**Kick-off: six-axis robot arm, 3 kg**

We have agreed to supply an integrator who builds teaching and light-handling cells, each fitted to one customer's site. They need a floor-mounted six-axis robot arm that they can install and service themselves. We plan for 30 arms a year.

**Work**
- Payload 3 kg including the gripper, with its centre of gravity up to 80 mm ahead of the tool face and 50 mm off the tool axis.
- Reach 940 mm from the base axis to the wrist centre.
- Travel: 300° in all at the base, ±170° forearm roll, ±100° wrist bend, ±300° at the tool.
- Speed: 150°/s on the three main joints, 250°/s on the three wrist joints.
- Return to a taught point within 0.2 mm.

**Site**
- Dry indoor rooms, concrete floor.
- The fixed base stays within 400 × 400 mm, cable plugs excepted.
- No more than 50 kg with everything that stays on the floor.
- An arm taken away for repair must go back exactly where it stood.

**Interfaces**
- Tool face with the hole pattern of ISO 9409-1-31.5-4-M5.
- The integrator's cabinet holds six 200 V servo drives and the 24 V supply. It must unplug from the arm.

**Safety and service**
- With power cut, the arm and its load stay where they are.
- If the control fails at full speed, the three main joints must still be stopped at the end of their travel. Parts that are used up in such a blow may be replaced.
- With the drives off but 24 V present, one person can free a chosen joint and move it by hand.
- Joint positions survive a long shutdown and the service work that goes with it.
- The motors of the three main joints can be changed on site without taking the arm apart.

How it is made, and by whom, is open.

# The design

**What the reach asks of each joint**

I split the reach into a 105 mm offset from the base axis to the shoulder, a 400 mm upper arm, and a forearm of 425 mm set 100 mm off the elbow axis. Stretched out, that is 105 + 400 + √(425² + 100²) = 942 mm. The tool face lies 115 mm past the wrist centre.

The worst static case is the arm held out level. I estimate 5.6 kg for the upper arm, 9.3 for the elbow, 4.0 for the forearm and 1.2 for the wrist. With their centres at about 0.20, 0.42, 0.70 and 0.88 m from J2 they give 87 N m. The payload adds 3 × 9.81 × 1.04 = 31 N m, so J2 holds about 118 N m. Each kilogram at the elbow costs J2 another 3.9 N m, so the links are aluminium and are hollowed where they can be.

**Six drives**

A two-stage planetary gearbox with 5 arcminutes of play would let the tool face move 1.5 mm at full stretch. That rules it out against 0.2 mm. I use housed strain-wave units, each with a crossed-roller bearing at its output. The links bolt straight to the outputs. Only the wrist has a second bearing, on a stub axle in the fork's far cheek. J1 to J3 share one size, 32 at 100:1.

| Joint | Motor, total ratio | Needed, static | Rated / peak |
|---|---|---|---|
| J1 | 400 W, 100 | none | 89 / 265 N m |
| J2 | 750 W, 100 | 118 N m | 137 / 333 N m |
| J3 | 400 W, 100 | about 38 N m | 89 / 265 N m |
| J4 | 100 W, 100 | 6.4 N m | 16 / 34 N m |
| J5 | 50 W, 100 | 6.4 N m | 7.8 / 28 N m |
| J6 | 50 W, 50 | 1.5 N m | 3.5 / 8.3 N m |

The J5 figure is 3 × 9.81 × 0.201 = 5.9 N m, plus about 0.5 for the wrist itself. J1 carries no weight in its turning direction, but it must swing about 11 kg m². Reaching 150°/s in 0.3 s takes 11 × 2.62 / 0.3 = 96 N m before the rotor is counted. At 150°/s the main motors turn at 2,500 rpm. At 250°/s the J4 and J5 motors turn at 4,170 rpm, so they are ordered for 5,000 rpm, which gives 300°/s.

**A wrist with its motor inside**

J6 could be driven from the fork by a second belt and bevel gears, but the gears would bring back the play that I have just removed. Instead a 50 W motor rides behind the wrist block, and a coupling shaft crosses the J5 axis to a size 11 unit. The motor is 56 mm long and starts 20 mm behind J5. It swings through a slot that runs 83 mm back. A brake would add 30 mm and put the tail 106 mm back, which the slot can't pass, so J6 has no brake.

The J5 motor lies across the root of the fork, 150 mm behind its joint, and drives it by a 1:1 toothed belt. The J4 motor sits in the elbow beside the roll axis and drives a hollow size 17 unit through a 2:1 belt. That leaves the bore free for the forearm's leads.

**Getting fourteen leads past the joints**

The motors of J1 to J3 sit on their joint axes, so no lead can pass through the middle. Hollow units with belt-driven motors would allow it, but would add a belt and a side-mounted motor at each of the heaviest joints. I take the leads round instead.

At J1 they lie in one 24 mm sheath that rolls between a tray on the foot and a guide under the turntable. A printed carrier shapes the bend. Each leg can roll 98°, and J1 uses 90° with its buffers squeezed. From the turntable a 28.5 mm corrugated conduit runs along the upper arm to a swivelling fitting on the elbow. Five leads pass through J4 inside a plastic tube and lie in a coil in the neck, which takes up the roll. The two J6 leads cross J5 in a flat spiral.

The cabinet plugs into two sockets on a recessed panel, one for power and one for feedback.

**Ends of travel**

J1 runs to ±170°, with contact 2° later. A fixed tooth with a buffer on each flank would cost 32° of travel and leave 308°, barely more than the 300° asked for, so the tooth belongs to a steel dog that slides between two buffers in the drum's rim. At J2 and J3 a lug on the upper arm meets a polyurethane buffer at either end of a steel sector. The sector is screwed to the reducer's flange and held by two hardened dowels.

I estimate a J2 runaway at 85 J and 15 kN. The outer 6 mm dowel then sees 15,000 / 28.3 = 530 MPa in shear, which is why it is hardened: such pins bear about 900.

**Thirty sets of links**

Castings would need a pattern for each link, and every bearing seat would still have to be machined. At 30 a year I mill the links from 6061-T6 billet and turn the round pieces. Deep rooms then need generous corners: the elbow's motor room is 100 mm deep and has 10.5 mm radii. The wrist block and barrel are 7075-T6. Stops and tool flange are C45 steel. Cable guides and the battery cover are printed in PA12, and the floor plate, connector panel and shoulder disc are laser cut.

The upper arm is a plate 100 mm wide and 25 mm thick, with 8 mm rims. At its deep pocket, leaving out the rims, the second moment of area is about 1.59 million mm⁴, so J2's peak torque gives 333,000 × 50 / 1,590,000 = 10 MPa. 6061-T6 bears about 95 MPa in fatigue, so strength in that plane is ample. Sideways bending and twist have still to be worked out.

**Building it and keeping it running**

Each main motor, its adapter and its reducer are built as one on the bench. The turntable, J1 drive, pedestal and foot form a column that goes onto the floor plate. Shoulder, upper arm, elbow, neck, fork and wrist follow in that order, so that a straight driver reaches the screws of neck and fork. The harness across J1 is tied in while the column is built, and the covers of elbow and forearm come last.

For service, a main motor comes out with its adapter and cam while the links stay on. At J1 it rises 45 mm into a relief in the shoulder and leaves sideways. The arm must be propped before the J2 or J3 motor is drawn, because the brake leaves with it. An adjustable steel stand with a padded fork comes with every arm for this. It sets from 270 to 420 mm and bears 1,000 N. Both links are first laid level. The stand then goes under the upper arm, 300 mm from J2 and 282 mm above the floor, or for the J3 motor under the neck, at 395 mm. Even with the payload on, J2's 118 N m puts only 118 / 0.3 = 393 N on it.

Two dowels locate the foot on its plate. The encoders are absolute and backed by a cell. While the cell is changed, 0.47 F carries them: 0.3 mA for 20 minutes is 0.36 C, a drop of 0.8 V. A key switch picks one brake from J1 to J5, and a button releases it.

**Check against the brief**

- Payload: met on static torque at every joint. J2 is closest, at 118 of 137 N m. The unit supplier must still confirm the bearings' tilting load.
- Reach: met, 942 mm.
- Travel: met, with 340° at the base, ±190° roll, ±120° bend and ±360° at the tool.
- Speed: met by the drive ratings of 175, 200, 200, 300, 300 and 480°/s.
- Return within 0.2 mm: to be tested.
- Fixed base: met, 327 × 332 mm.
- Mass: met on paper. The pieces add up to about 45 kg and the leads to about 1 kg, which leaves 4 kg in hand. The first arm must be weighed.
- Same place after repair: met by the dowels, m6 in H7 with at most 0.009 mm of play, provided the plate stays anchored. Its four M8 anchors must still be checked in concrete for a J2 runaway, 15 kN × 0.06 m = 900 N m.
- Tool pattern and unplugging: met, with four M5 on 31.5 mm and two sockets.
- Holding without power: missed at J6, where an off-centre load can roll the tool about its own axis. J1 to J5 have brakes. J2's must hold 118 / 100 = 1.2 N m at the motor shaft. Only J5's brake has a stated torque, 0.32 N m, so the motor supplier must give the others. No arm may leave until J6 has a braked motor too, with two brake cores added to its leads and connectors and its own position on the key switch. The slot must grow by 30 mm, into the J5 motor's room, so the root of the fork has to be laid out anew.
- Runaway: to be tested. The estimated 85 J at J2 exceeds the 70 J that a buffer takes at half its length, and 58 J at J1 exceeds 55 J. The buffer that was hit is then renewed. Before release J2's buffers must grow from 24° to 30°, at the cost of its travel, and J1's from 16° to 17°. J3's blow isn't worked out yet and must be.
- Freeing a joint: to be tested. The brakes of J1 to J5 release one at a time, and J6 has none. Whether one person can hold the button and turn each joint against its reducer's friction is not yet known. A released J2 or J3 can drop unless someone supports it. A yellow plate beside the button says so. With up to 118 / 0.84 = 140 N on the hand at the wrist, that isn't enough: the release must be pulsed, so that the arm sinks in small steps.
- Positions kept: to be tested, since the cell's life at 0.3 mA limits the shutdown. An AA lithium cell of about 2.4 Ah gives 8,000 hours, or 11 months, and the buyer must say if that is enough. The cell must be changed within 20 minutes, and a joint whose motor is changed has to be zeroed again.
- Motor change: met for J1. J2 and J3 also need the stand, which has to be drawn first.

Two weak spots lie outside the targets. Folded up, the tool can reach the base, and only the controller prevents it, so the integrator must set that limit first. No gripper line runs inside the arm, so the integrator must strap one outside.

The model doesn't yet have the braked J6 motor, its longer slot, its added brake cores or its key switch position, nor the longer buffers, the pulsed release, the stand or any gripper line.

design.py (build123d, millimetres) builds the pieces and their assembly, and ends with product, the parts list, where each made piece names the folder of its shop programs. Its other words: bodies: what moves as one, the first standing still; joins: how the copies of a body hold; joints: a tree, each at 0 in the pose drawn; stops: copies that meet at the end of a range; couples: gears, screws, belts and cables; cables: drawn only; order: each copy with the way it comes from, and how far; show: about six seconds of the product at work; stands: false if it is held, hung or bolted down; mounted: what a wall, door or bench holds; yearly: how many are made in a year; spec: the ratings, loads, sizes and flows of such a product; drives: what moves each axis; tools: tool points with their payload. Part 1 of 4:

FILE: design.py
"""Six-axis robot arm in machined aluminium: 3 kg payload, 940 mm reach to the wrist centre."""

import math
from functools import cache
from types import SimpleNamespace as Sizes

from build123d import *


# ---------------------------------------------------------------- axes and pose
shoulder_offset, shoulder_height = 105, 332
arm_length, elbow_offset, forearm_length, wrist_length = 400, 100, 425, 115
arm_lean, forearm_dip, forearm_roll, wrist_bend = 48, 23.3, 12, 67.5
j1_range, j2_range, j3_range = (-170, 170), (-135, 100), (-79, 133)  # from the zero pose: upper arm upright, forearm level
overrun = 2  # from the end of a range to its buffer

# ---------------------------------------------------------------- metric screws, fits
PITCH = {3: 0.5, 4: 0.7, 5: 0.8, 6: 1, 8: 1.25, 12: 1.75, 16: 1, 25: 1.5}
CLEARANCE = {3: 3.4, 4: 4.5, 5: 5.5, 6: 6.6, 8: 9, 12: 13.5}
HEAD = {3: 5.5, 4: 7, 5: 8.5, 6: 10, 8: 13, 12: 18}
SOCKET = {3: 2.5, 4: 3, 5: 4, 6: 5, 8: 6, 12: 10}
COUNTERBORE = {3: 6.5, 4: 7.5, 5: 9.5, 6: 11, 8: 14}
play, cover_play = 0.04, 0.4  # comes off every spigot
lead_in = 0.5
dowel_l = {3: 8, 4: 10, 6: 16, 8: 20}  # half of a dowel lies in each piece
dowel_depth = {d: length / 2 + 0.2 for d, length in dowel_l.items()}
dowel_float = 0.5  # the room that a dowel has each way along its slot


def circle_of(pcd, count, phase=0):
    """Points on a bolt circle."""
    turns = [math.radians(phase + 360 * k / count) for k in range(count)]
    return [(pcd / 2 * math.cos(a), pcd / 2 * math.sin(a)) for a in turns]


def polar(radius, angle):
    return circle_of(2 * radius, 1, angle)[0]


def corners_of(half_x, half_y, x=0, y=0):
    return [(x + half_x, y + half_y), (x - half_x, y + half_y), (x - half_x, y - half_y), (x + half_x, y - half_y)]


def moved(points, x, y):
    return [(px + x, py + y) for px, py in points]


# ---------------------------------------------------------------- bought drives
# AC servo motors. Flange face at z = 0, shaft toward +z, plugs on +x. Lengths and insides
motor_750 = Sizes(frame=80, flange=8, pilot=70, pilot_h=3, pcd=90, screw=6, screws=4, shaft=19, shaft_l=35, key=6, key_l=18,
                  stator=95, brake=38, encoder=35, encoder_d=56, plug=12)
motor_400 = Sizes(frame=60, flange=7, pilot=50, pilot_h=3, pcd=70, screw=5, screws=4, shaft=14, shaft_l=30, key=5, key_l=14,
                  stator=82, brake=36, encoder=35, encoder_d=46, plug=12)
frame_40 = dict(frame=40, flange=5, pilot=30, pilot_h=2.5, pcd=46, screw=4, screws=2, shaft=8, key=0, encoder_d=30, plug=8)
motor_100b = Sizes(**frame_40, shaft_l=22, stator=55, brake=34, encoder=20)
motor_50b = Sizes(**frame_40, shaft_l=22, stator=40, brake=30, encoder=16)
motor_50 = Sizes(**frame_40, shaft_l=25, stator=40, brake=0, encoder=16)  # the shortest series, 56 long; its tail still stands a little out of the fork
shaft_flat = 0.5
boot_d, boot_l = 11, 16  # on the plug of the J1 encoder

# Housed strain-wave units. The flange seats at z = 0, the output looks toward +z. Insides
# Gear sets and ratings are those of the stock sizes. Housings and screw circles are this arm's own, and are ordered to its drawing
main_pattern = [(6, circle_of(68, 6, 30)), (4, circle_of(68, 6)), (5, circle_of(48, 2, 120))]  # large, small and inner screws
size_32 = Sizes(barrel=114, body=114, back=-36, front=9, flange=146, flange_z=(0, 9), screw=5, screw_sink=5, bolts=circle_of(134, 12, 15), race=9, race_r=42,
                out_d=80, out_z=19, out_holes=main_pattern, out_tap=12, out_bore=14, cup=82, cup_l=29.5, teeth=14, opening=88, lid=6.5, bearing=None,
                hub=36, hub_z=(-40.5, -13), adapter_screw=5, adapter_bolts=corners_of(46, 19), pin=6, pin_at=(24, 30))  # the output's dowel: radius, angle
main_web = 11  # what the output screws clamp
# A belt pulls on the inputs of sizes 17 and 14, so each runs in two ball bearings, 6804 and 688: one in the lid, one on the cup's floor
size_17 = Sizes(barrel=62, body=62, back=-32, front=7, flange=80, flange_z=(0, 7), screw=4, screw_sink=0, bolts=circle_of(71, 8, 22.5), race=7, race_r=27,
                out_d=50, out_z=16, out_holes=[(4, circle_of(38, 8))], out_tap=10, out_bore=20, cup=44, cup_l=26.5, teeth=8, opening=28, lid=9,
                bearing=Sizes(od=32, w=7, land=23.8), hub=20, hub_z=(-48, -1), adapter_screw=0, adapter_bolts=[], pin=4, pin_at=(19, 22.5))
# The stock size 14 cup set is 50 across and 28.5 long; its cup reaches through the output bearing
size_14 = Sizes(barrel=52, body=50, back=-15.5, front=14.5, flange=64, flange_z=(-7, 0), screw=3, screw_sink=0, bolts=circle_of(58, 6, 30), race=6, race_r=22,
                out_d=32, out_z=20.5, out_holes=[(4, circle_of(21, 6))], out_tap=6, out_bore=0, cup=36, cup_l=23.5, teeth=6, opening=14, lid=6,
                bearing=Sizes(od=16, w=5, land=10.6), hub=8, hub_z=(-25, 9.5), adapter_screw=0, adapter_bolts=[], pin=3, pin_at=(12, 30))
# The stock size 11 circular spline, 40 across and 5 thick, is the unit's collar; only the cup and the output shaft lie in the barrel
size_11 = Sizes(barrel=36, body=40, back=-7, front=41, flange=40, flange_z=(-7, 0), screw=0, screw_sink=0, bolts=[], race=8, race_r=14,
                out_d=24, out_z=44.5, out_holes=[(3, circle_of(11.5, 4))], out_tap=7, out_bore=0, cup=28, cup_l=20, teeth=5, opening=13, lid=1.5, bearing=None,
                hub=12, hub_z=(-15, 4), adapter_screw=0, adapter_bolts=[], pin=3, pin_at=(8, 45))
collar_pin = polar(17.5, 45)  # a dowel keeps the size 11 housing from turning
hollow_bore = 16

# Motor adapters of J1 to J3
adapter_t, adapter_spigot, adapter_recess = 16, 6, 60
adapter_flat = 45  # lets the J1 adapter rise behind the shoulder
seal_w, seal_od, seal_grip = 7, {14: 24, 19: 30}, 0.2
sealing_cap_t, sealing_cap_grip = 4, 0.8
o_ring_cord, o_ring_depth, o_ring_w, o_ring_land = 2, 1.5, 2.8, 1.2

# Stops of J2 and J3: a lug on the upper arm meets a buffer at either end of a steel sector, which is dowelled and screwed to the reducer's flange
# Squeezed to half its length, a buffer takes 70 J at 12 kN. The sector's dowels bear that in shear, and are hardened
buffer_shore_d = 60  # all buffers are cut from cast polyurethane sheet of this hardness
sector_r, sector_t, sector_half, sector_at = (49, 72), 15, 26, 60
sector_bolts, sector_dowels, sector_sink, sector_tap = [polar(56, angle) for angle in (-11, 11)], [(67, 0), (54, 0)], 6.5, 8
buffer_r, buffer_sweep, bulb_d, bulb_at = (50, 70), 24, 8, (60, -3)  # its bulb is pressed into a keyhole in the sector's end
lug_r, lug_play, lug_root, lug_corner = (43, 70), 1, 5.5, 0.5

# Earth points of the panel and the links: toothed washer, ring terminal and screw
earth_washer_t, earth_lug_t = 0.5, 0.8

# HTD 3M belts, 6 wide
belt_pitch, belt_w, belt_t, belt_line = 3, 6, 1.4, 0.38
pulley_hub, pulley_l = 6, 15
set_in_hub, set_in_teeth = pulley_hub / 2, (pulley_hub + pulley_l) / 2  # where the set screw stands; the J5 input pulley has no hub
roll_teeth, roll_motor_teeth, bend_teeth = 32, 16, 20  # the J4 input pulley has no flanges, and the motor's pulley guides the belt

# ---------------------------------------------------------------- base (z from the floor)
plate_w, plate_t = 250, 12
anchor_holes, plate_opening = circle_of(220, 4, 20), 170  # the opening reaches the pedestal's screws
base_dowels = [(66, 108), (-66, -108)]  # the arm goes back on its plate as it stood
foot_w, foot_top, foot_corner = 238, 33, 21.5
foot_bolts = corners_of(97.5, 97.5)  # four M12 on a 195 square
lobe_w, lobe_reach, lobe_blend = 46, 166, 20
foot_deck, foot_hole = 36, 90
well_r, well_w, well_sweep, well_floor = 82, 32, 56, 17  # four wells, with a rib toward each bolt
drum_sink, pedestal_sink = 6, 10
pin_d, pin_h, pin_nose = 8, 30, 12
pin_seat = 12  # bonded in a reamed hole with retaining compound
drum_d, drum_top = 225, 140
drum_bore, drum_flat, drum_flat_top = 205, 108, 120
drum_hollow_d, drum_hollow_z, drum_hollow_half = 215, 50, 135  # the wall is thinner above its threads, save at the rear
drum_bolts = circle_of((drum_d + drum_bore) / 2, 8, 22.5)
window_w, window_h, window_r, window_z = 30, 56, 8.5, 80
trunk_d, trunk_z = (19, 17), (65, 91)  # the power and the feedback trunk in the window
service_r, service_x = 26, -150  # in the box each trunk lies in a loop, so that the panel draws out 120 or more
mark_r, mark_depth, mark_l = 1.1, 0.8, 8
line_w, line_depth = 2, 0.5  # zero marks that lie along a face
drum_dowel, pedestal_dowel = polar((drum_d + drum_bore) / 4, 90), polar(56, 45)
j1_dowel = polar(size_32.pin_at[0], -size_32.pin_at[1])  # that of the reducer's output, which looks down
# The J1 stop dog slides between two buffers in a notch of the drum's rim, shut in by the connector box; its tooth runs just under the turntable
# Squeezed to half its length, a buffer takes 55 J at 8 kN
dog_half, dog_buffer_sweep, dog_grip = 15, 16, 0.1  # degrees
dog_play, dog_top = 0.2, 151.5
dog_r, dog_h = (drum_bore / 2 + dog_play, drum_d / 2 - dog_play), drum_top - drum_flat_top
dog_bulb_d, dog_bulb_at = 6, ((drum_d + drum_bore) / 4, -1.5)  # a bulb ties each buffer to the dog
j1_stop = j1_range[1] + overrun
pedestal_d, pedestal_flange, pedestal_flange_t, pedestal_bore = 94, 128, 12, 81
pedestal_bolts = circle_of(112, 8, 22.5)
pedestal_eye = 16  # reaches the sealing cap, for greasing
pilot = 3  # depth of the main spigots
box_rear, box_front, box_w, box_z, box_r = 202, 94.5, 134, (23, 140), 5
box_wall, box_bulkhead, box_corner, panel_depth, panel_t = 4, 9, 10.5, 17, 4
box_mid = sum(box_z) / 2
box_bolts = corners_of(24, 28, 0, window_z)  # across, up
panel_bolts = corners_of(57, 48.5, 0, box_mid)
# MIL-DTL-26482 sockets with inserts 24-31 and 18-32; 40 between the plugs' rings
power_socket = Sizes(at=(-30, 109), d=38.1, flange=44.5, pitch=34.9, pin=1.6, pins=[*circle_of(28, 16), *circle_of(18.5, 10), *circle_of(9, 5)])
feedback_socket = Sizes(at=(30, 54), d=28.6, flange=33.3, pitch=27, pin=1, pins=[*circle_of(19.5, 16), *circle_of(13, 10), *circle_of(6.5, 5), (0, 0)])
socket_flange_t, socket_front, socket_back = 1.6, 12.5, 8.5
earth_place, panel_earth = (45, 40), (0, box_mid)
bar_place, bar_size, bar_ways, bar_pitch, bar_bolts = (42, 82), (12, 66, 9), 6, 8, [(0, -29), (0, 29)]  # the earth bar takes a wire from each side of each way
button_x, button_d, button_h = 148, 18, 18
button_hole, button_nut_t, button_back = 16.2, 3, 12  # for a 16 mm panel button
warning_place, warning_size, warning_t = (-165, 38), (52, 40), 0.5  # beside the button, and outside the stop block's path
# The board lies on the box's far wall under a cover of its own, so that the cell is changed away from the 200 V. Places count back from J1 and up
hood_place, hood_size, hood_h, hood_wall, hood_ear, hood_ear_t = (154, box_mid), (92, 90), 36, 2, 9, 4
hood_bolts = corners_of(19, 49.5)  # clear of the panel's threads
hood_bush_place, hood_bush_d, hood_bush_bore = (128, 68), 18, 11
selector_place, selector_flats, selector_d, selector_l = (-27, 20), 14, 22, 22  # in the cover, the key switch that picks the brake to release
selector_ticks, tick_r, tick_w, tick_depth = range(165, 0, -30), (13, 17), 0.8, 0.5  # off, then J1 to J5
board_l, board_w, board_t, board_lift, board_place = 82, 58, 1.6, 5, (168, box_mid)
board_bolts = corners_of(29, 25.5)
cell_y, holder_pegs = -12, [(23.2, -6), (-23.2, 6)]  # Keystone 2460 holder for an AA cell
backup_plug, selector_plug, button_plug, supply_plug, brake_plug = (-36.5, 10), (-0.5, 13), (-9, 23), (14, 23), (24, 13)  # on the board

# The harness crosses J1 in a braided sheath, as a loop that rolls between a tray on the foot and a guide under the turntable.
# A carrier, which the loop takes along at half of J1's speed, shapes the bend and bears the upper leg
loop_r, sheath_d, loop_anchor, loop_leg = 87.5, 24, 142, 98  # degrees that each leg can roll; the stops, with their buffers squeezed, use 90
loop_bend = loop_anchor - loop_leg
guide_t, guide_roof_t, guide_inner, guide_outer = 1.5, 2.5, 75, 100.5
tray_top, tray_wall, tray_bolts = 58, (-75, 135), circle_of(138, 4, 45)
gutter_z, gutter_span, guide_gaps = 125, (172, 254), [(148, 174), (252, 280)]
guide_bolts = [polar(94, 66), polar(94, 204), polar(96, 341)]
carrier_z, carrier_t, carrier_play, carrier_hub_h, former_r = (66, 120.5), 2, 0.3, 8, 28
shelf_sweep, pusher_at = 190, 38  # degrees behind and ahead of the bend
saddle_l, saddle_w, saddle_h, saddle_bar, tie_w, tie_t, tie_grip = 12, 10, 3, 1.8, 4.8, 1, 0.5

# ---------------------------------------------------------------- turntable and shoulder
table_d, table_z = 238, (141, 166)
table_edge, table_edge_span = 1.5, (-74, 254)  # the rim's chamfer runs out before the pad
table_roof, table_skirt = 152, 116  # the channel for the harness and the stop dog
table_hollow_r, table_hollow_w, table_hollow_top, table_hollows = 87, 22, 160, [(20, 34), (78, 58), (227, 22), (291, 24)]  # start, sweep
rim_hollow_r, rim_hollow_w, rim_hollows = 109, 10, [(18, 126), (176, 74), (290, 34)]
j1_motor_z = 165
j1_seat = j1_motor_z - adapter_t + size_32.back
j1_output = j1_seat - size_32.out_z
pad_w, pad_top, pad_blend, pad_y, pad_fitting_turn = 38, 184, 5, -88, -28
lead_hole, lead_hole_d = polar(90, 160), 32  # passes the J2 motor's plugs
table_earth = polar(80, 66)
stop_flat, stop_t, stop_w, stop_h = 117, 11, 36, 19
stop_z = table_z[1] - stop_h / 2
stop_bolts = [(-12.5, 3.5), (12.5, 3.5)]  # across, up from the block's middle
tongue_w, tongue_x, tongue_z, keyway_x = 14, 102.5, (142, 162), 97  # the block's tongue is keyed into the turntable and meets the dog
tongue_play = 0.2  # less than that of the block's screws, so that the keyway takes the blow
shoulder_face, shoulder_half, shoulder_tip = 50, 97, 75  # depths count from the arm's middle plane toward the upper arm
j2_seat = shoulder_face - size_32.front  # the reducer's flange lies flush, which leaves room for the stop
shoulder_back, shoulder_boss, boss_flat = 32, 14, 34
# The shoulder is screwed down from above, through a buttress and a heel behind its plate; x, y of the screws on the turntable
buttress_back, buttress_x, buttress_h, buttress_bolts = -14, (58, 114), 27, [(78, -7), (92, -7)]
gusset_top, gusset_gap = 270, (67, 103)  # the buttress rises in two gussets, with the screws' heads between them
heel_back, heel_x, heel_h, heel_bolts = -3, (-87, -62), 12, [(-78, -23), (-78, -7)]
relief_half, relief_top, relief_skin = 48, 217, 4  # the J1 motor rises 45 with its adapter and cam, and comes out behind the shoulder
shoulder_dowels = [(58, -41), (-56, -41)]
shoulder_hollow, shoulder_web = [(-68, 192), (52, 192), (52, 250), (10, 308)], 8
shoulder_taps = [(-24, 222), (-24, 236)]

# ---------------------------------------------------------------- upper arm (x from J2 to J3)
arm_half, arm_back, arm_face, arm_rim = 50, 66, 91, 99
rim_w, rim_span, ramp_l = 6, (42, 358), 30
boss_x, boss_y, boss_r = [61, 158, 255, 352], 42.5, 5
groove_w, groove_floor, groove_ledge, groove_end = 6.5, 82, 0.5, 11
channel_half, channel_floor, channel_span, pocket_l, pocket_floor = 30, 86, (66, 334), 68, 74
hub_r, hub_flat, hub_angle = 70, 54, 45
stop_pad, stop_pad_h = (84, 152), 4.5
disc_d, disc_t = 96, 3
disc_bolts, disc_turn = circle_of(80, 4, 45), -20  # the same four holes at both ends, turned at the shoulder
ring_d, ring_floor, eye_d, eye_floor = 86, 85, 44, 79
arm_boss_d, elbow_hub_bore = 88, 34  # the bosses that sit on the outputs of J2 and J3
clamp_x, clamp_pitch, clamp_w, clamp_foot, clamp_wall = [57, 343], 52, 9, 5, 4
conduit_d, conduit_root, conduit_bore, conduit_ribs = 28.5, 25.5, 23, 84  # ribs from clamp to clamp
conduit_pitch = (clamp_x[1] - clamp_x[0]) / conduit_ribs
clamp_rib_w, clamp_rib_h = 0.9, 1  # lies in a groove of the conduit
conduit_z = arm_face + conduit_d / 2
fitting_d, fitting_bore, fitting_stem, fitting_bend, fitting_socket, fitting_thread = 33, 20, 15, 21, 3, 10
swivel_h, swivel_play = 20, 0.2  # the elbow's fitting turns on a base that lifts its mouth over the upper arm's rim

# ---------------------------------------------------------------- elbow (x along the forearm, y up from J3)
elbow_x, elbow_y, elbow_half = (-72, 88), (50, 151), 50
j3_seat, j3_relief, nose_x, nose_r = 22, 74.5, 77, 14
elbow_room_y, elbow_room_step, elbow_room_half, elbow_room_x, deep_r = (70, 143.5), 78, 46, 28, 10.5
side_window = [(58, 73), (58, 143), (-28, 143), (-28, 96), (20, 96), (20, 73)]
side_window_floor, barrel_room = -42, 124
side_outline = [(76, 63), (76, 151), (-37, 151), (-37, 85), (5, 85), (12, 63)]
side_bolts = [(72, 67), (72, 147), (18, 147), (-33, 147), (-33, 89)]
side_t, notch_w, cover_lug = 11, 7.5, 4
elbow_fitting, elbow_fitting_turn = (-11, 119), 222
rear_half, rear_l, rear_wall = 48, 47, 3
rear_bolts = corners_of(44.5, 44.5)
cap_flange_t = 12
cap_d, cap_l, cap_tail_d, cap_taper, cap_wall = 100, 139, 82, 30, 2.5
cap_bolts = circle_of(135, 4, 45)
j3_way = (56, -24)  # y, z: here the room opens into the barrel, so that the J3 motor is plugged in before its cap goes on
j4_seat, j4_motor_x, j4_motor = 76, 19, (20.5, -22.6)  # up and across from the roll axis, for a 135 mm belt
mount_t, mount_bolts_y, mount_slot = 8, [84, 97], 3  # the slots take up 2 mm of belt either way
mount_tongue_y, mount_tongue_h, mount_play = (104, 128), 3, 0.05  # a tongue slides in the far wall, and keeps the motor square within 0.15 degrees
elbow_plug = Sizes(w=34, h=14, at=(88.5, 23), bolts=[(-11, -18), (11, -18)])  # the forearm's harness parts here; y, z on the housing's rear face
plug_l, plug_back, plug_out, plug_foot_t, plug_play = 20, 10, 12, 3, 0.3
elbow_earth = (62, -15)  # y, z on the rear face
j3_line, j4_line = (j3_relief - 1, j3_relief + 7), (elbow_x[1] - 7, elbow_x[1] + 1)  # zero marks on the housing's side
hub_d, hub_x, neck_flange_x, neck_d, neck_end = 95, (90, 106), 124, 74, 209
neck_bolts = circle_of(74, 8, 22.5)
hub_hole_d, hub_hole_depth, hub_hole_at = 3, 2, (102, 100)  # in the hub's rim: angle, place along the axis
hub_dowel, fork_dowel = (37, 0), (0, 21)
flute_r, flute_root = 10.5, 32
neck_bore, neck_web, neck_hole, neck_spigot = 56, 12, 22, 28
neck_bush_bore = 11  # grips the five leads at the end of their coil
fork_bolts, access_d = corners_of(15.5, 10.5), 11  # driven from the wrist's slot, through holes in its end
tube_d, tube_bore, tube_start = 15, 13, 25.5  # keeps the cables off the J4 input shaft
tube_guide, tube_collar, tube_collar_t, tube_play = 20, 26, 2, 0.2  # shut in between hub and reducer

# ---------------------------------------------------------------- forearm (x from J5, negative toward the elbow)
fork_r, oval_l, fork_rear = 39, 210, neck_end - forearm_length
fork_near, oval_back, fork_far, slot_half, slot_l = 46, 37.5, -35, 23, 83
cover_top, cover_edge = 66, 1.2
cover_wall, cover_roof, cover_side, cover_boss_r = 2.5, 2, 3, 6.5
cover_bolts = [(x, y) for x in (-185, -105, -25) for y in (35.5, -35.5)] + [(35.5, 0), (-245.5, 0)]
j5_seat, j5_motor_x, j5_motor_z = 38, -150, 41  # for a 360 mm belt
fork_room_x, fork_room_half, fork_throat, fork_ledge = (-202, -90), 31, 22, 27
cheek_pocket_x, cheek_pocket_half, cheek_floor = (-85, -38), 30, 28  # under the belt
motor_plate_l, motor_plate_w, motor_plate_t, motor_plate_slot = 50, 58, 5, 3
motor_plate_bolts = corners_of(8, 25.5)
far_t, far_room_r, far_room_l, far_room_z = 2, 28, 170, -50.5  # the far cover's hollow takes the J5 motor's tail and the J6 spiral
far_bolts = [(x, y) for x in (-209, -120, -30) for y in (35, -35)] + [(35, 0)]
wrist_plug = Sizes(w=20, h=10, at=(-70, -7), bolts=[(-14, 0), (14, 0)])  # the J6 leads part here; x, y on the far cheek
fork_earth = (-70, 20)
stub_pilot, stub_flange, stub_seat, stub_flange_t, stub_bore = 33, 48, -27, 3, 14
stub_bolts = circle_of(41, 4, 45)
stub_play, bearing_float = 0.2, 0.3  # the stub finds the reducer's axis before it is screwed down, and its bearing floats
bearing_d, bearing_od, bearing_w = 20, 32, 7  # 6804

# ---------------------------------------------------------------- wrist (x from J5 to the tool)
block_half, block_x = 21.5, (-20, 58)
block_cross, block_wall, block_bore, block_room, block_room_x = 29, 13, 18, 26, 20
cable_notch_w, cable_notch_end, cable_notch_floor = 16, 8, 4
# The J6 leads lie in a sleeve that turns with the wrist, forked over the coupling's guard
sleeve_z, sleeve_play, sleeve_way, sleeve_floor = (-13.5, 6), 0.3, (7.6, 5.5), -11
sleeve_throat, sleeve_end, sleeve_mouth = -24, -30.5, 11  # it opens in a bell just past the stub axle
j5_line, j6_line = (fork_r + 1, fork_r + 9), 96  # zero marks on the block's far face and on the barrel
set_hole_d = 6.5  # reaches the cam's set screw
barrel_d, barrel_flange_t, barrel_end, barrel_set_x = 41, 6, 103.5, 85
barrel_bolts = corners_of(17.3, 17.3)
barrel_gap = 0.1  # the flange stands off the block, so that its screws clamp the reducer's collar
j6_seat = block_x[1] + 3
coupling_d, coupling_x, coupling_collar, coupling_tip = 14, (-6, 65), 13, 6
guard_bore, guard_end, guard_flange, guard_flange_t, guard_play = 16, 20, 26, 1.5, 0.2  # keeps the J6 cables off the coupling
guard_x = block_x[0] + motor_50.pilot_h + guard_play  # just ahead of the motor's pilot
cam_hub_x = j6_seat + size_11.hub_z[0]
cam_set_x = cam_hub_x + 4
flange_d, flange_back, flange_chamfer = 44, 104, 2.5
tool_pcd, tool_recess, tool_recess_h, tool_pin = 31.5, 20, 6.5, 5  # holes and recess of ISO 9409-1-31.5-4-M5, on a wider rim than its 40
tool_bolts = circle_of(tool_pcd, 4, 45)


# ================================================================ features that many pieces use
DOWN = (Align.CENTER, Align.CENTER, Align.MAX)
UP = (Align.CENTER, Align.CENTER, Align.MIN)


def top(z):
    """A face that looks up."""
    return Plane.XY.offset(z)


def bottom(z):
    """A face that looks down. Its y runs against the piece's."""
    return Plane((0, 0, z), (1, 0, 0), (0, 0, -1))


def under(points):
    return [(x, -y) for x, y in points]


def front(x, y=0):
    """A face that looks toward +x. Its axes are the piece's y and z."""
    return Plane((x, y, 0), (0, 1, 0), (1, 0, 0))


def rear(x, y=0):
    """A face that looks toward -x. Its axes are the piece's -y and z."""
    return Plane((x, y, 0), (0, -1, 0), (-1, 0, 0))


def outline(*corners):
    """A face through corners (x, y) or (x, y, radius)."""
    points, edges, ends = [Vector(c[0], c[1]) for c in corners], [], []
    for k, corner in enumerate(corners):
        here, radius = points[k], corner[2] if len(corner) > 2 else 0
        back, ahead = (points[k - 1] - here).normalized(), (points[(k + 1) % len(points)] - here).normalized()
        half = math.radians(back.get_angle(ahead)) / 2
        ends.append((here + back * radius / math.tan(half), here + ahead * radius / math.tan(half)))
        if radius:
            crown = here + (back + ahead).normalized() * (radius / math.sin(half) - radius)
            edges.append(Edge.make_three_point_arc(ends[-1][0], crown, ends[-1][1]))
    edges += [Edge.make_line(ends[k - 1][1], ends[k][0]) for k in range(len(ends)) if (ends[k - 1][1] - ends[k][0]).length > 1e-6]
    return Face(Wire(edges))


def rounded(points, radius):
    return outline(*[(x, y, radius) for x, y in points])


def sector(inner, outer, start, end):
    """A piece of a ring, from one angle to the other."""
    arcs = [Edge.make_three_point_arc(*[polar(r, angle) for angle in (start, (start + end) / 2, end)]) for r in (inner, outer)]
    return Face(Wire([*arcs, *[Edge.make_line(polar(inner, angle), polar(outer, angle)) for angle in (start, end)]]))


def tangent_point(point, centre, radius, hand):
    """Where a line from the point touches the circle, on its left (1) or right (-1)."""
    reach = Vector(centre) - Vector(point)
    touch = Vector(point) + reach.normalized().rotate(Axis.Z, hand * math.degrees(math.asin(radius / reach.length))) * math.sqrt(reach.length**2 - radius**2)
    return touch.X, touch.Y


def chamfered(*corners):
    """A turning profile from corners (r, z) or (r, z, chamfer)."""
    points = []
    for k, corner in enumerate(corners):
        if len(corner) == 2:
            points.append(corner)
            continue
        for other in (corners[k - 1], corners[(k + 1) % len(corners)]):
            length = math.dist(corner[:2], other[:2])
            points.append(tuple(a + (b - a) * corner[2] / length for a, b in zip(corner[:2], other[:2])))
    return points


def round_body(profile):
    return Solid.revolve(Face(Wire.make_polygon([(r, 0, z) for r, z in profile])), 360, Axis.Z)


def turned(profile):
    """Revolves an (r, z) profile about z."""
    with BuildSketch(Plane.XZ) as section:
        Polygon(*profile, align=None)
    revolve(section.sketch, Axis.Z)


def sunk(face, points, steps):
    """Cuts a round tool, given as (radius, depth) steps, at each point of a face."""
    with Locations(face), Locations(*points):
        add(round_body([(0, 0), *[(r, -depth) for r, depth in steps]]), mode=Mode.SUBTRACT)


def drilled(face, points, d, depth):
    sunk(face, points, [(d / 2, 0), (d / 2, depth), (0, depth)])


def seat(face, d, depth, at=(0, 0)):
    """A bore with a lead-in."""
    sunk(face, [at], [(d / 2 + lead_in, 0), (d / 2, lead_in), (d / 2, depth), (0, depth)])


def tapped(face, points, size, depth):
    """A blind thread, drilled three pitches deeper."""
    core, floor = (size - PITCH[size]) / 2, depth + 3 * PITCH[size]
    sunk(face, points, [(size / 2, 0), (size / 2, depth), (core, depth), (core, floor), (0, floor + 0.36 * core)])


def reamed(face, points, d, depth):
    """A blind H7 hole, drilled a little deeper."""
    core = d / 2 - 0.1
    sunk(face, points, [(d / 2, 0), (d / 2, depth), (core, depth), (core, depth + 1), (0, depth + 1 + 0.36 * core)])


def dowelled(face, points, d):
    reamed(face, points, d, dowel_depth[d])


def dowel_slot(face, point, d, toward=(0, 0)):
    """For a dowel that only keeps a piece from turning. It points at the spigot or the dowel that places the piece."""
    with BuildSketch(face) as slot:
        SlotCenterPoint(point, Vector(point) + (Vector(toward) - Vector(point)).normalized() * dowel_float, d)
    extrude(slot.sketch, -dowel_depth[d], mode=Mode.SUBTRACT)


def hole_and_slot(face, points, d):
    """For a pair of dowels."""
    dowelled(face, points[:1], d)
    dowel_slot(face, points[1], d, toward=points[0])


def counterbored(face, points, size, sink, depth):
    head, shank = COUNTERBORE[size] / 2, CLEARANCE[size] / 2
    sunk(face, points, [(head, 0), (head, sink), (shank, sink), (shank, depth), (0, depth)])


def countersunk(face, points, size, depth):
    head, shank = 1.12 * size, CLEARANCE[size] / 2
    sunk(face, points, [(head, 0), (shank, head - shank), (shank, depth), (0, depth)])


def zero_mark(radius, z, angle=-90, centre=(0, 0)):
    """A short upright groove in a round face."""
    with Locations(top(z)), Locations(centre), PolarLocations(radius + mark_r - mark_depth, 1, angle):
        Cylinder(mark_r, mark_l, align=UP, mode=Mode.SUBTRACT)


def zero_line(face, start, end):
    """A shallow groove between two points of a face."""
    with BuildSketch(face) as groove:
        SlotCenterPoint((Vector(start) + Vector(end)) / 2, end, line_w)
    extrude(groove.sketch, -line_depth, mode=Mode.SUBTRACT)


def arc_pockets(low, high, radius, width, arcs):
    """Pockets along a circle, each given by its start and sweep."""
    with BuildSketch(top(low)) as pockets:
        for start, sweep in arcs:
            SlotArc(Edge.make_circle(radius, start_angle=start, end_angle=start + sweep), width)
    extrude(pockets.sketch, high - low, mode=Mode.SUBTRACT)


def notches(face, bolts, ways, depth):
    """Screw notches in a cover's edge, each open toward the angles listed for it."""
    with BuildSketch(face) as cuts:
        for bolt, angles in zip(bolts, ways):
            with Locations(bolt):
                Circle(notch_w / 2)
                for angle in angles:
                    Rectangle(2 * notch_w, notch_w, rotation=angle, align=(Align.MIN, Align.CENTER))
                if len(angles) == 2:
                    Rectangle(2 * notch_w, 2 * notch_w, rotation=angles[0], align=Align.MIN)
    extrude(cuts.sketch, -depth, mode=Mode.SUBTRACT)


# ================================================================ base
def make_floor_plate():
    with BuildPart() as plate:
        with BuildSketch():
            RectangleRounded(plate_w, plate_w, 2)
            Circle(plate_opening / 2, mode=Mode.SUBTRACT)
        extrude(amount=plate_t)
        drilled(top(plate_t), foot_bolts, 12, plate_t)
        drilled(top(plate_t), base_dowels, 8, plate_t)
        countersunk(top(plate_t), anchor_holes, 8, plate_t)
    return plate.part


def make_base_foot():
    half, lobe, ear = foot_w / 2, lobe_w / 2, foot_w / 2 - 2 * foot_corner
    side = [(half, half, foot_corner), (lobe, half, lobe_blend), (lobe, lobe_reach, lobe), (-lobe, lobe_reach, lobe), (-lobe, half, lobe_blend),
            (-half, half, foot_corner), (-half, ear, foot_corner), (-91, ear, 5.5), (-91, 59, 5.5), (-drum_flat, 42, 5.5)]
    with BuildPart() as foot:
        with BuildSketch(top(plate_t)):
            add(outline(*side, *[(x, -y, r) for x, y, r in reversed(side)]))
        extrude(amount=foot_top - plate_t)
        spigot = (drum_bore - 2 * play) / 2
        turned(chamfered((0, foot_top), (spigot, foot_top), (spigot, foot_deck, lead_in), (0, foot_deck)))
        arc_pockets(well_floor, foot_deck, well_r, well_w, [(middle - well_sweep / 2, well_sweep) for middle in range(0, 360, 90)])
        seat(top(foot_deck), foot_hole, foot_deck - plate_t)
        drilled(top(foot_top), foot_bolts, CLEARANCE[12], foot_top - plate_t)
        reamed(top(foot_top), [(0, lobe - lobe_reach)], pin_d, pin_seat)
        hole_and_slot(bottom(plate_t), under(base_dowels), 8)
        dowelled(top(foot_top), [drum_dowel], 4)
        dowelled(top(foot_deck), [pedestal_dowel], 6)
        tapped(top(foot_deck), tray_bolts, 3, 8)
        counterbored(bottom(plate_t), drum_bolts, 5, drum_sink, foot_top - plate_t)
        counterbored(bottom(plate_t), pedestal_bolts, 8, pedestal_sink, foot_deck - plate_t)
    return foot.part


pin_r = (pin_d - play) / 2
pin_profile = chamfered((0, -pin_seat), (pin_r, -pin_seat, lead_in), (pin_r, pin_h - pin_nose), (1, pin_h), (0, pin_h))


def make_datum_pin():
    with BuildPart() as pin:
        turned(pin_profile)
    return pin.part


drum_profile = chamfered((drum_bore / 2, foot_top, lead_in), (drum_d / 2, foot_top), (drum_d / 2, drum_top, lead_in), (drum_bore / 2, drum_top, lead_in))

notch_half = dog_half + dog_buffer_sweep


def make_base_drum():
    with BuildPart() as drum:
        turned(drum_profile)
        with BuildSketch(rear(-drum_flat)):
            with Locations((0, 0)):
                Rectangle(drum_d, drum_flat_top, align=(Align.CENTER, Align.MIN))
        extrude(amount=drum_d / 2 - drum_flat, mode=Mode.SUBTRACT)
        with BuildSketch(rear(-drum_flat)):
            with Locations((0, window_z)):
                RectangleRounded(window_w, window_h, window_r)
        extrude(amount=-12, mode=Mode.SUBTRACT)
        drilled(rear(-drum_flat), box_bolts, 5, 12)
        tapped(bottom(foot_top), drum_bolts, 5, 12)
        dowel_slot(bottom(foot_top), under([drum_dowel])[0], 4)
        with BuildSketch(top(drum_flat_top)):
            add(sector(drum_bore / 2 - 1, drum_d / 2 + 1, 180 - notch_half, 180 + notch_half))
        extrude(amount=dog_h, mode=Mode.SUBTRACT)
        arc_pockets(drum_hollow_z, drum_top, drum_hollow_d / 2 - deep_r, 2 * deep_r, [(-drum_hollow_half, 2 * drum_hollow_half)])
        zero_mark(drum_d / 2, drum_top - mark_l)
    return drum.part


def make_stop_dog():
    """The flanks of its tooth lie flat on the stop block's tongue."""
    keyhole = Vector(dog_bulb_at).rotate(Axis.Z, 180 + dog_half)
    with BuildPart() as dog:
        with BuildSketch(top(drum_flat_top)):
            add(sector(*dog_r, 180 - dog_half, 180 + dog_half))
            with Locations((keyhole.X, keyhole.Y), (keyhole.X, -keyhole.Y)):
                Circle(dog_bulb_d / 2, mode=Mode.SUBTRACT)
        extrude(amount=dog_h)
        with BuildSketch(top(drum_top)):
            add(sector(*dog_r, j1_stop, 360 - j1_stop))
            for angle in (j1_stop, -j1_stop):
                Rectangle(drum_d, tongue_w - tongue_play, rotation=angle, align=(Align.MIN, Align.CENTER), mode=Mode.SUBTRACT)
        extrude(amount=dog_top - drum_top)
    return dog.part


def arc_buffer(radii, sweep, thickness, bulb, bulb_place):
    """The face that lies on the steel is y = 0, and the bulb stands out of it."""
    with BuildPart() as buffer:
        with BuildSketch():
            add(sector(*radii, 0, sweep))
            with Locations(bulb_place):
                Circle((bulb + bush_grip) / 2)
        extrude(amount=thickness)
    return buffer.part


def make_dog_buffer():
    """A keystone, a little longer than its gap."""
    return arc_buffer(dog_r, dog_buffer_sweep + dog_grip, dog_h, dog_bulb_d, dog_bulb_at)


loop_floor, loop_roof = foot_deck + guide_t, table_roof - guide_roof_t
# At both anchors x runs across the harness, and z into the loop
anchors = [Plane((*polar(loop_r, loop_anchor), z), (*polar(1, loop_anchor), 0), (0, 0, way)) for z, way in ((loop_floor, 1), (loop_roof, -1))]


def saddle(anchor):
    """A bridge to which the harness is tied."""
    with Locations(anchor):
        Box(saddle_l, saddle_w, saddle_h, align=UP)
        Box(saddle_l, tie_w + 1, saddle_h - saddle_bar, align=UP, mode=Mode.SUBTRACT)


def make_cable_tray():
    """A trough for the lower leg of the J1 loop."""
    with BuildPart() as tray:
        with BuildSketch(top(foot_deck)):
            Circle(guide_outer + guide_t)
            Circle(pedestal_flange / 2 + 0.5, mode=Mode.SUBTRACT)
        extrude(amount=guide_t)
        with BuildSketch(top(loop_floor)):
            for radius in (guide_inner - guide_t, guide_outer):
                add(sector(radius, radius + guide_t, *tray_wall))
        extrude(amount=tray_top - loop_floor)
        saddle(anchors[0])
        drilled(top(loop_floor), tray_bolts, CLEARANCE[3], guide_t)
    return tray.part


def make_loop_carrier():
    """Turns on the pedestal's flange, under the reducer. The bend of the loop lies between its former and its pusher, and the upper leg on its shelf."""
    (low, high), foot, hub, inner = carrier_z, foot_deck + pedestal_flange_t, pedestal_d / 2 + carrier_play, guide_inner - guide_t
    knee, lip, nose = pedestal_flange / 2, j1_seat - size_32.front - 2 * carrier_play, loop_bend - pusher_at
    with BuildPart() as former:
        with BuildSketch(front(0).rotated((0, 0, loop_bend))):
            with Locations((0, high - former_r)):
                add(sector(former_r - carrier_t, former_r, 90, 270))
        extrude(amount=guide_outer + guide_t)
        add(ring(2 * inner, 2 * (guide_outer + guide_t), foot, high), mode=Mode.INTERSECT)
    with BuildPart() as carrier:
        turned(chamfered((hub, foot, lead_in), (knee, foot), (guide_inner, low), (guide_inner, high), (inner, high), (inner, lip), (inner - 3, lip), (inner - 3, lip - guide_t), (inner, lip - guide_t),
                         (inner, low + 0.5), (knee - 0.5, foot + carrier_t), (hub + carrier_t, foot + carrier_t), (hub + carrier_t, foot + carrier_hub_h), (hub, foot + carrier_hub_h)))
        with BuildSketch(top(high)):
            add(sector(inner, guide_outer + guide_t, loop_bend, loop_bend + shelf_sweep))
        extrude(amount=-carrier_t)
        # the pusher, and the cheek that joins it to the former
        with BuildSketch(top(low)):
            add(sector(guide_inner - 1, guide_outer, nose - 1.5, nose))
            add(sector(guide_outer, guide_outer + guide_t, nose - 1.5, loop_bend))
        extrude(amount=high - low)
        add(former.part)
    return carrier.part


def make_cable_guide():
    """Roof for the J1 loop, with a skirt that keeps it off the drum's rim and a gutter that carries it to the conduit."""
    bore, rim, skirt = size_32.flange / 2 + 0.5, guide_outer + guide_t, gutter_z - guide_t
    with BuildPart() as guide:
        turned([(bore, table_roof), (bore, loop_roof), (guide_outer, loop_roof), (guide_outer, skirt), (rim, skirt), (rim, table_roof)])
        with BuildSketch(top(gutter_z)):
            add(sector(bore, rim, *gutter_span))
        extrude(amount=-guide_t)
        with BuildSketch(top(loop_roof)):
            for gap in guide_gaps:
                add(sector(bore - 1, guide_outer, *gap))
        extrude(amount=guide_roof_t, mode=Mode.SUBTRACT)
        saddle(anchors[1])
        countersunk(bottom(loop_roof), under(guide_bolts), 3, guide_roof_t)
        drilled(top(gutter_z), guide_bolts[1:2], 8, guide_t)  # lets the screw and its driver through
    return guide.part


pedestal_profile = chamfered(
    (pedestal_bore / 2, foot_deck - pilot, lead_in), ((foot_hole - play) / 2, foot_deck - pilot, lead_in), ((foot_hole - play) / 2, foot_deck),
    (pedestal_flange / 2, foot_deck, lead_in), (pedestal_flange / 2, foot_deck + pedestal_flange_t, 1), (pedestal_d / 2, foot_deck + pedestal_flange_t),
    (pedestal_d / 2, j1_output + pilot, 1), (size_32.out_d / 2, j1_output + pilot, lead_in), (size_32.out_d / 2, j1_output),
    (pedestal_eye / 2, j1_output), (pedestal_eye / 2, j1_output - main_web), (pedestal_bore / 2, j1_output - main_web))


def make_pedestal():
    with BuildPart() as pedestal:
        turned(pedestal_profile)
        for size, points in main_pattern:
            drilled(top(j1_output), under(points), CLEARANCE[size], main_web)
        dowel_slot(top(j1_output), j1_dowel, size_32.pin)
        drilled(top(foot_deck + pedestal_flange_t), pedestal_bolts, 8, pedestal_flange_t)
        dowelled(bottom(foot_deck), under([pedestal_dowel]), 6)
    return pedestal.part


board_taps = [(board_place[0] - y, board_place[1] + x) for x, y in board_bolts]
far_wall = Plane((0, box_w / 2, 0), (-1, 0, 0), (0, 1, 0))
box_floor = -drum_flat - box_bulkhead


def make_connector_box():
    half, inner, (low, high) = box_w / 2, box_w / 2 - box_wall, box_z
    with BuildPart() as box:
        with BuildSketch(rear(-box_front)):
            add(outline((half, low, 1), (half, high, box_r), (-half, high, box_r), (-half, low, 1)))
        extrude(amount=box_rear - box_front)
        # the front straddles the drum, and at the top it follows it, to guide the stop dog
        with BuildSketch(rear(-box_front)):
            add(outline((half - 5, low - 1), (half - 5, drum_flat_top + 5, 5.5), (5 - half, drum_flat_top + 5, 5.5), (5 - half, low - 1)))
        extrude(amount=drum_flat - box_front, mode=Mode.SUBTRACT)
        drilled(top(high), [(0, 0)], drum_d + 1, high - drum_flat_top + 1)
        # recess for the panel, and the room behind it with a ledge in each corner
        with BuildSketch(rear(-box_rear)):
            with Locations((0, box_mid)):
                RectangleRounded(2 * inner, high - low - 2 * box_wall, 5.5)
        extrude(amount=-panel_depth, mode=Mode.SUBTRACT)
        with BuildSketch(rear(-box_rear)):
            tall, cut = (high - low) / 2 - box_wall, 19
            quarter = [(inner, tall - cut), (inner - cut, tall)]
            octagon = quarter + [(-x, y) for x, y in quarter[::-1]] + [(-x, -y) for x, y in quarter] + [(x, -y) for x, y in quarter[::-1]]
            add(rounded(moved(octagon, 0, box_mid), box_corner))
        extrude(amount=-box_rear - box_floor, mode=Mode.SUBTRACT)
        with BuildSketch(rear(box_floor)):
            with Locations((0, window_z)):
                RectangleRounded(window_w, window_h, window_r)
        extrude(amount=-box_bulkhead, mode=Mode.SUBTRACT)
        drilled(rear(box_floor), box_bolts, CLEARANCE[5], box_bulkhead)
        drilled(rear(box_floor), moved(bar_bolts, *bar_place), 4, box_bulkhead)
        drilled(rear(box_floor), [earth_place], 5, box_bulkhead)
        tapped(rear(panel_depth - box_rear), panel_bolts, 3, 7)
        drilled(top(high), [(-button_x, 0)], button_hole, box_wall)
        drilled(far_wall, board_taps, 3, box_wall)
        drilled(far_wall, [hood_bush_place], hood_bush_d, box_wall)
        tapped(far_wall, moved(hood_bolts, *hood_place), 3, 7)
    return box.part


panel_size = (box_w - 2 * box_wall - 1, box_z[1] - box_z[0] - 2 * box_wall - 1)
ticks = [moved([polar(r, angle) for r in tick_r], *selector_place) for angle in selector_ticks]

panel_sockets = [power_socket, feedback_socket]


def socket_bolts(socket):
    return corners_of(socket.pitch / 2, socket.pitch / 2)


def selector_section(d):
    """Round, with two flats against turning."""
    with BuildSketch(mode=Mode.PRIVATE) as section:
        Circle(d / 2)
        Rectangle(selector_flats + d - 16, 2 * d, mode=Mode.INTERSECT)
    return section.sketch


def make_connector_panel():
    with BuildPart() as panel:
        with BuildSketch():
            with Locations((0, box_mid)):
                RectangleRounded(*panel_size, 5.5)
        extrude(amount=panel_t)
        drilled(top(panel_t), [panel_earth], 4, panel_t)
        drilled(top(panel_t), panel_bolts, CLEARANCE[3], panel_t)
        for socket in panel_sockets:
            drilled(top(panel_t), [socket.at], socket.d + cover_play, panel_t)
            drilled(top(panel_t), moved(socket_bolts(socket), *socket.at), 3, panel_t)
    return panel.part


def make_battery_cover():
    with BuildPart() as cover:
        with BuildSketch():
            RectangleRounded(*hood_size, 2 * hood_wall)
        extrude(amount=hood_h)
        fillet(cover.edges().group_by(Axis.Z)[-1], hood_wall / 2)
        with BuildSketch():
            with Locations([(x, 0) for x, _ in hood_bolts[:2]]):
                SlotCenterToCenter(2 * hood_bolts[0][1], hood_ear, rotation=90)
        extrude(amount=hood_ear_t)
        with BuildSketch():
            RectangleRounded(*[side - 2 * hood_wall for side in hood_size], hood_wall)
        extrude(amount=hood_h - hood_wall, mode=Mode.SUBTRACT)
        with BuildSketch(top(hood_h)):
            add(selector_section(button_hole + 0.2).moved(Location(selector_place)))
        extrude(amount=-hood_wall, mode=Mode.SUBTRACT)
        with BuildSketch(top(hood_h)):
            for start, end in ticks:
                SlotCenterPoint((Vector(start) + Vector(end)) / 2, end, tick_w)
        extrude(amount=-tick_depth, mode=Mode.SUBTRACT)
        drilled(top(hood_ear_t), hood_bolts, CLEARANCE[3], hood_ear_t)
    return cover.part

def make_battery_board():
    with BuildPart() as board:
        with BuildSketch():
            Rectangle(board_l, board_w)
        extrude(amount=board_t)
        drilled(top(board_t), board_bolts, 3.2, board_t)
        drilled(top(board_t), moved(holder_pegs, 0, cell_y), 2.6, board_t)
    return board.part


# ================================================================ turntable and shoulder
def table_profile(face):
    boss, low = size_32.flange / 2, table_z[0]
    return chamfered((size_32.barrel / 2, j1_seat, lead_in), (boss, j1_seat, lead_in), (boss, low), (table_d / 2, low, lead_in), (table_d / 2, face), (size_32.barrel / 2, face))


def make_turntable():
    low, high = table_z
    with BuildPart() as pad:
        with BuildSketch(top(high)):
            Rectangle(2 * table_d, 2 * table_d)
        extrude(amount=-1)
        with BuildSketch(top(high)):
            SlotCenterPoint((0, pad_y - pad_w / 2), (0, pad_y), pad_w)
        extrude(amount=pad_top - high)
        fillet([e for e in pad.edges().filter_by_position(Axis.Z, high, high) if abs(e.center().X) < pad_w and e.length < table_d], pad_blend)
        add(round_body([(size_32.barrel / 2, low), (table_d / 2, low), (table_d / 2, pad_top), (size_32.barrel / 2, pad_top)]), mode=Mode.INTERSECT)
    with BuildPart() as table:
        turned(table_profile(high))
        add(pad.part)
        with BuildSketch(front(stop_flat)):
            Rectangle(table_d, 2 * pad_top)
        extrude(amount=table_d / 2 - stop_flat, mode=Mode.SUBTRACT)
        tapped(front(stop_flat), moved(stop_bolts, 0, stop_z), 4, 9)
        with BuildSketch(Plane.XZ.rotated((0, 0, table_edge_span[0]))):
            Polygon((table_d / 2 - table_edge, high), (table_d / 2, high - table_edge), (table_d / 2, high), align=None)
        revolve(axis=Axis.Z, revolution_arc=table_edge_span[1] - table_edge_span[0], mode=Mode.SUBTRACT)
        sunk(top(high), [polar(table_d / 2 + 0.5, angle) for angle in table_edge_span], [(table_edge + 0.5, 0), (0, table_edge + 0.5)])
        # channel, keyway of the stop block, and hollows
        with BuildSketch(top(low)):
            Circle(table_skirt)
            Circle(size_32.flange / 2, mode=Mode.SUBTRACT)
        extrude(amount=table_roof - low, mode=Mode.SUBTRACT)
        with BuildSketch(top(low)):
            with Locations((keyway_x, 0)):
                RectangleRounded(table_d / 4, tongue_w, 5.2, align=(Align.MIN, Align.CENTER))
        extrude(amount=tongue_z[1] - low, mode=Mode.SUBTRACT)
        arc_pockets(table_roof, table_hollow_top, table_hollow_r, table_hollow_w, table_hollows)
        arc_pockets(table_roof, table_hollow_top, rim_hollow_r, rim_hollow_w, rim_hollows)
        tapped(bottom(j1_seat), size_32.bolts, 5, 13)
        tapped(bottom(table_roof), under(guide_bolts), 3, 7)
        drilled(top(high), buttress_bolts + heel_bolts, 8, high - table_roof)
        reamed(top(high), shoulder_dowels, 6, 8)
        tapped(top(high), [table_earth], 4, 7)
        drilled(top(high), [lead_hole], lead_hole_d, high - table_roof)
        sunk(top(pad_top), [(0, pad_y)], [(12.5, 0), (12.5, 12), (11.75, 12), (11.75, pad_top - table_roof), (0, pad_top - table_roof)])  # M25 x 1.5
        zero_mark(table_d / 2, low)
    return table.part


def make_stop_block():
    with BuildPart() as block:
        with BuildSketch():
            RectangleRounded(stop_w, stop_h, 1)
        extrude(amount=stop_t)
        with BuildSketch():
            with Locations((0, sum(tongue_z) / 2 - stop_z)):
                Rectangle(tongue_w - tongue_play, tongue_z[1] - tongue_z[0] - tongue_play)
        extrude(amount=tongue_x - stop_flat)
        counterbored(top(stop_t), stop_bolts, 4, 5, stop_t)
    return block.part


def make_stop_sector():
    """Its middle lies on +x."""
    keyhole = Vector(bulb_at).rotate(Axis.Z, sector_half)
    with BuildPart() as stop:
        with BuildSketch():
            add(sector(*sector_r, -sector_half, sector_half))
            with Locations((keyhole.X, keyhole.Y), (keyhole.X, -keyhole.Y)):
                Circle(bulb_d / 2, mode=Mode.SUBTRACT)
        extrude(amount=sector_t)
        counterbored(top(sector_t), sector_bolts, 6, sector_sink, sector_t)
        hole_and_slot(bottom(0), sector_dowels, 6)  # the buffers push toward the outer dowel, so that one has the hole
    return stop.part


def make_sector_buffer():
    return arc_buffer(buffer_r, buffer_sweep, sector_t, bulb_d, bulb_at)


def make_shoulder():
    """Drawn as seen from the upper arm's side: x forward, y up from the floor."""
    j2, base = (shoulder_offset, shoulder_height), table_z[1]
    heel, toe = (-shoulder_half, base), (shoulder_half, base)
    back_edge, front_edge = tangent_point(heel, j2, shoulder_tip, 1), tangent_point(toe, j2, shoulder_tip, -1)
    knee = (buttress_x[1], base + (buttress_x[1] - toe[0]) * (front_edge[1] - base) / (front_edge[0] - toe[0]))
    with BuildPart() as shoulder:
        with BuildSketch(top(shoulder_back)):
            Polygon(heel, toe, front_edge, back_edge, align=None)
            with Locations(j2):
                Circle(shoulder_tip)
        extrude(amount=shoulder_face - shoulder_back)
        # boss round the reducer, and the rib that carries it down to the buttress
        with BuildSketch(top(shoulder_boss)) as rib:
            Polygon((buttress_x[0], base), (buttress_x[1], base), knee, front_edge, (buttress_x[0], shoulder_height), align=None)
            with Locations(j2):
                Circle(shoulder_tip)
            fillet([v for v in rib.vertices() if buttress_x[0] - 0.01 < v.X < buttress_x[1] + 0.01 and base < v.Y < shoulder_height], 12)
            Rectangle(2 * boss_flat, 4 * shoulder_height, mode=Mode.SUBTRACT)
        extrude(amount=shoulder_back - shoulder_boss)
        with BuildSketch(top(buttress_back)):
            (x0, x1), (gap0, gap1), ledge = buttress_x, gusset_gap, base + buttress_h
            add(outline((x0, base), (x1, base), (x1, gusset_top, 2), (gap1, gusset_top, 2), (gap1, ledge, 4.2), (gap0, ledge, 4.2), (gap0, gusset_top, 2), (x0, gusset_top, 2)))
        extrude(amount=shoulder_boss - buttress_back)
        with BuildSketch(top(heel_back)):
            add(outline((heel_x[0], base), (heel_x[1], base), (heel_x[1], base + heel_h, 2), (heel_x[0], base + heel_h, 2)))
        extrude(amount=shoulder_back - heel_back)
        with BuildSketch(top(shoulder_back)):
            add(rounded(shoulder_hollow, 6.5))
        extrude(amount=shoulder_face - shoulder_back - shoulder_web, mode=Mode.SUBTRACT)
        with BuildSketch(top(shoulder_back)):
            add(outline((-relief_half, base), (relief_half, base), (relief_half, relief_top, 6.5), (-relief_half, relief_top, 6.5)))
        extrude(amount=shoulder_face - shoulder_back - relief_skin, mode=Mode.SUBTRACT)
        drilled(top(shoulder_face), [j2], size_32.flange + 0.6, shoulder_face - j2_seat)
        seat(top(j2_seat), size_32.barrel, j2_seat - shoulder_boss, j2)
        tapped(top(j2_seat), moved(size_32.bolts, *j2), 5, 13)
        drilled(top(shoulder_face), shoulder_taps, 4, shoulder_face - shoulder_back)
        sole = Plane((0, base, 0), (1, 0, 0), (0, -1, 0))
        drilled(sole, under(buttress_bolts), CLEARANCE[8], buttress_h)
        drilled(sole, under(heel_bolts), CLEARANCE[8], heel_h)
        hole_and_slot(sole, under(shoulder_dowels), 6)
        zero_mark(shoulder_tip, shoulder_face - mark_l, 0, j2)
    return shoulder.part


def adapter_profile(unit, motor):
    """The face toward the reducer is z = 0, the motor's is z = adapter_t."""
    spigot, groove = (unit.opening - play) / 2, unit.opening / 2 - o_ring_depth
    seal_top = adapter_t - motor.pilot_h - 0.5
    return chamfered((adapter_recess / 2, -adapter_spigot, lead_in), (spigot, -adapter_spigot, 0.8), (spigot, -o_ring_land - o_ring_w), (groove, -o_ring_land - o_ring_w),
                     (groove, -o_ring_land), (spigot, -o_ring_land), (spigot, 0), (unit.barrel / 2 - 1, 0, lead_in), (unit.barrel / 2 - 1, adapter_t, lead_in),
                     (motor.pilot / 2, adapter_t, lead_in), (motor.pilot / 2, seal_top), (seal_od[motor.shaft] / 2, seal_top, lead_in),
                     (seal_od[motor.shaft] / 2, seal_top - seal_w), (adapter_recess / 2, seal_top - seal_w))


def motor_bolts(motor):
    return circle_of(motor.pcd, motor.screws, 45)


def adapter(unit, motor, flat_at=None):
    with BuildPart() as flange:
        turned(adapter_profile(unit, motor))
        tapped(top(adapter_t), motor_bolts(motor), motor.screw, 18 - motor.flange)
        counterbored(top(adapter_t), under(unit.adapter_bolts), unit.adapter_screw, 6, adapter_t)
        if flat_at:
            with Locations((0, -flat_at)):
                Box(unit.barrel, unit.barrel, adapter_t, align=(Align.CENTER, Align.MAX, Align.MIN), mode=Mode.SUBTRACT)
    return flange.part


def make_motor_adapter_60():
    return adapter(size_32, motor_400, adapter_flat)


def make_motor_adapter_80():
    return adapter(size_32, motor_750)


# ================================================================ upper arm
j3_output = j3_seat + size_32.out_z
j2_output = j2_seat + size_32.out_z
arm_screw_seats = {6: 77, 4: 74, 5: 74}  # where the heads of the elbow's screws bear
ramps = [(rim_span[0], rim_span[0] - ramp_l), (rim_span[1], rim_span[1] + ramp_l)]  # from the rim's top down to the face


arm_line = [(arm_length + r, 0) for r in (ring_d / 2, arm_half)]  # zero mark of J3


def lug_span(low, high):
    """The angles between which a lug lies, if the arm is to point from low to high in its reducer's frame."""
    half = sector_half + buffer_sweep
    return sector_at + half - low + overrun, sector_at + 360 - half - high - overrun


j2_lug, j3_lug = lug_span(90 + j2_range[0], 90 + j2_range[1]), lug_span(90 - j3_range[1], 90 - j3_range[0])


def boss_with_lug(x, reducer_seat, span):
    """On the arm's back: the seat for a reducer's output, and the lug that meets the buffers."""
    back, face = top(arm_back).shift_origin((x, 0, arm_back)), reducer_seat + size_32.out_z - pilot
    section = sector(*lug_r, *span)
    section = section.fillet_2d(lug_corner, section.vertices())
    with BuildSketch(back) as boss:
        Circle(arm_boss_d / 2)
        add(section)
        fillet([v for v in boss.vertices() if any(math.dist((v.X, v.Y), polar(arm_boss_d / 2, angle)) < 0.01 for angle in span)], lug_root)
    extrude(boss.sketch, face - arm_back)
    with BuildSketch(back) as lug:
        add(section)
    extrude(lug.sketch, reducer_seat + size_32.front + lug_play - arm_back)
    seat(bottom(face), size_32.out_d, pilot, (x, 0))
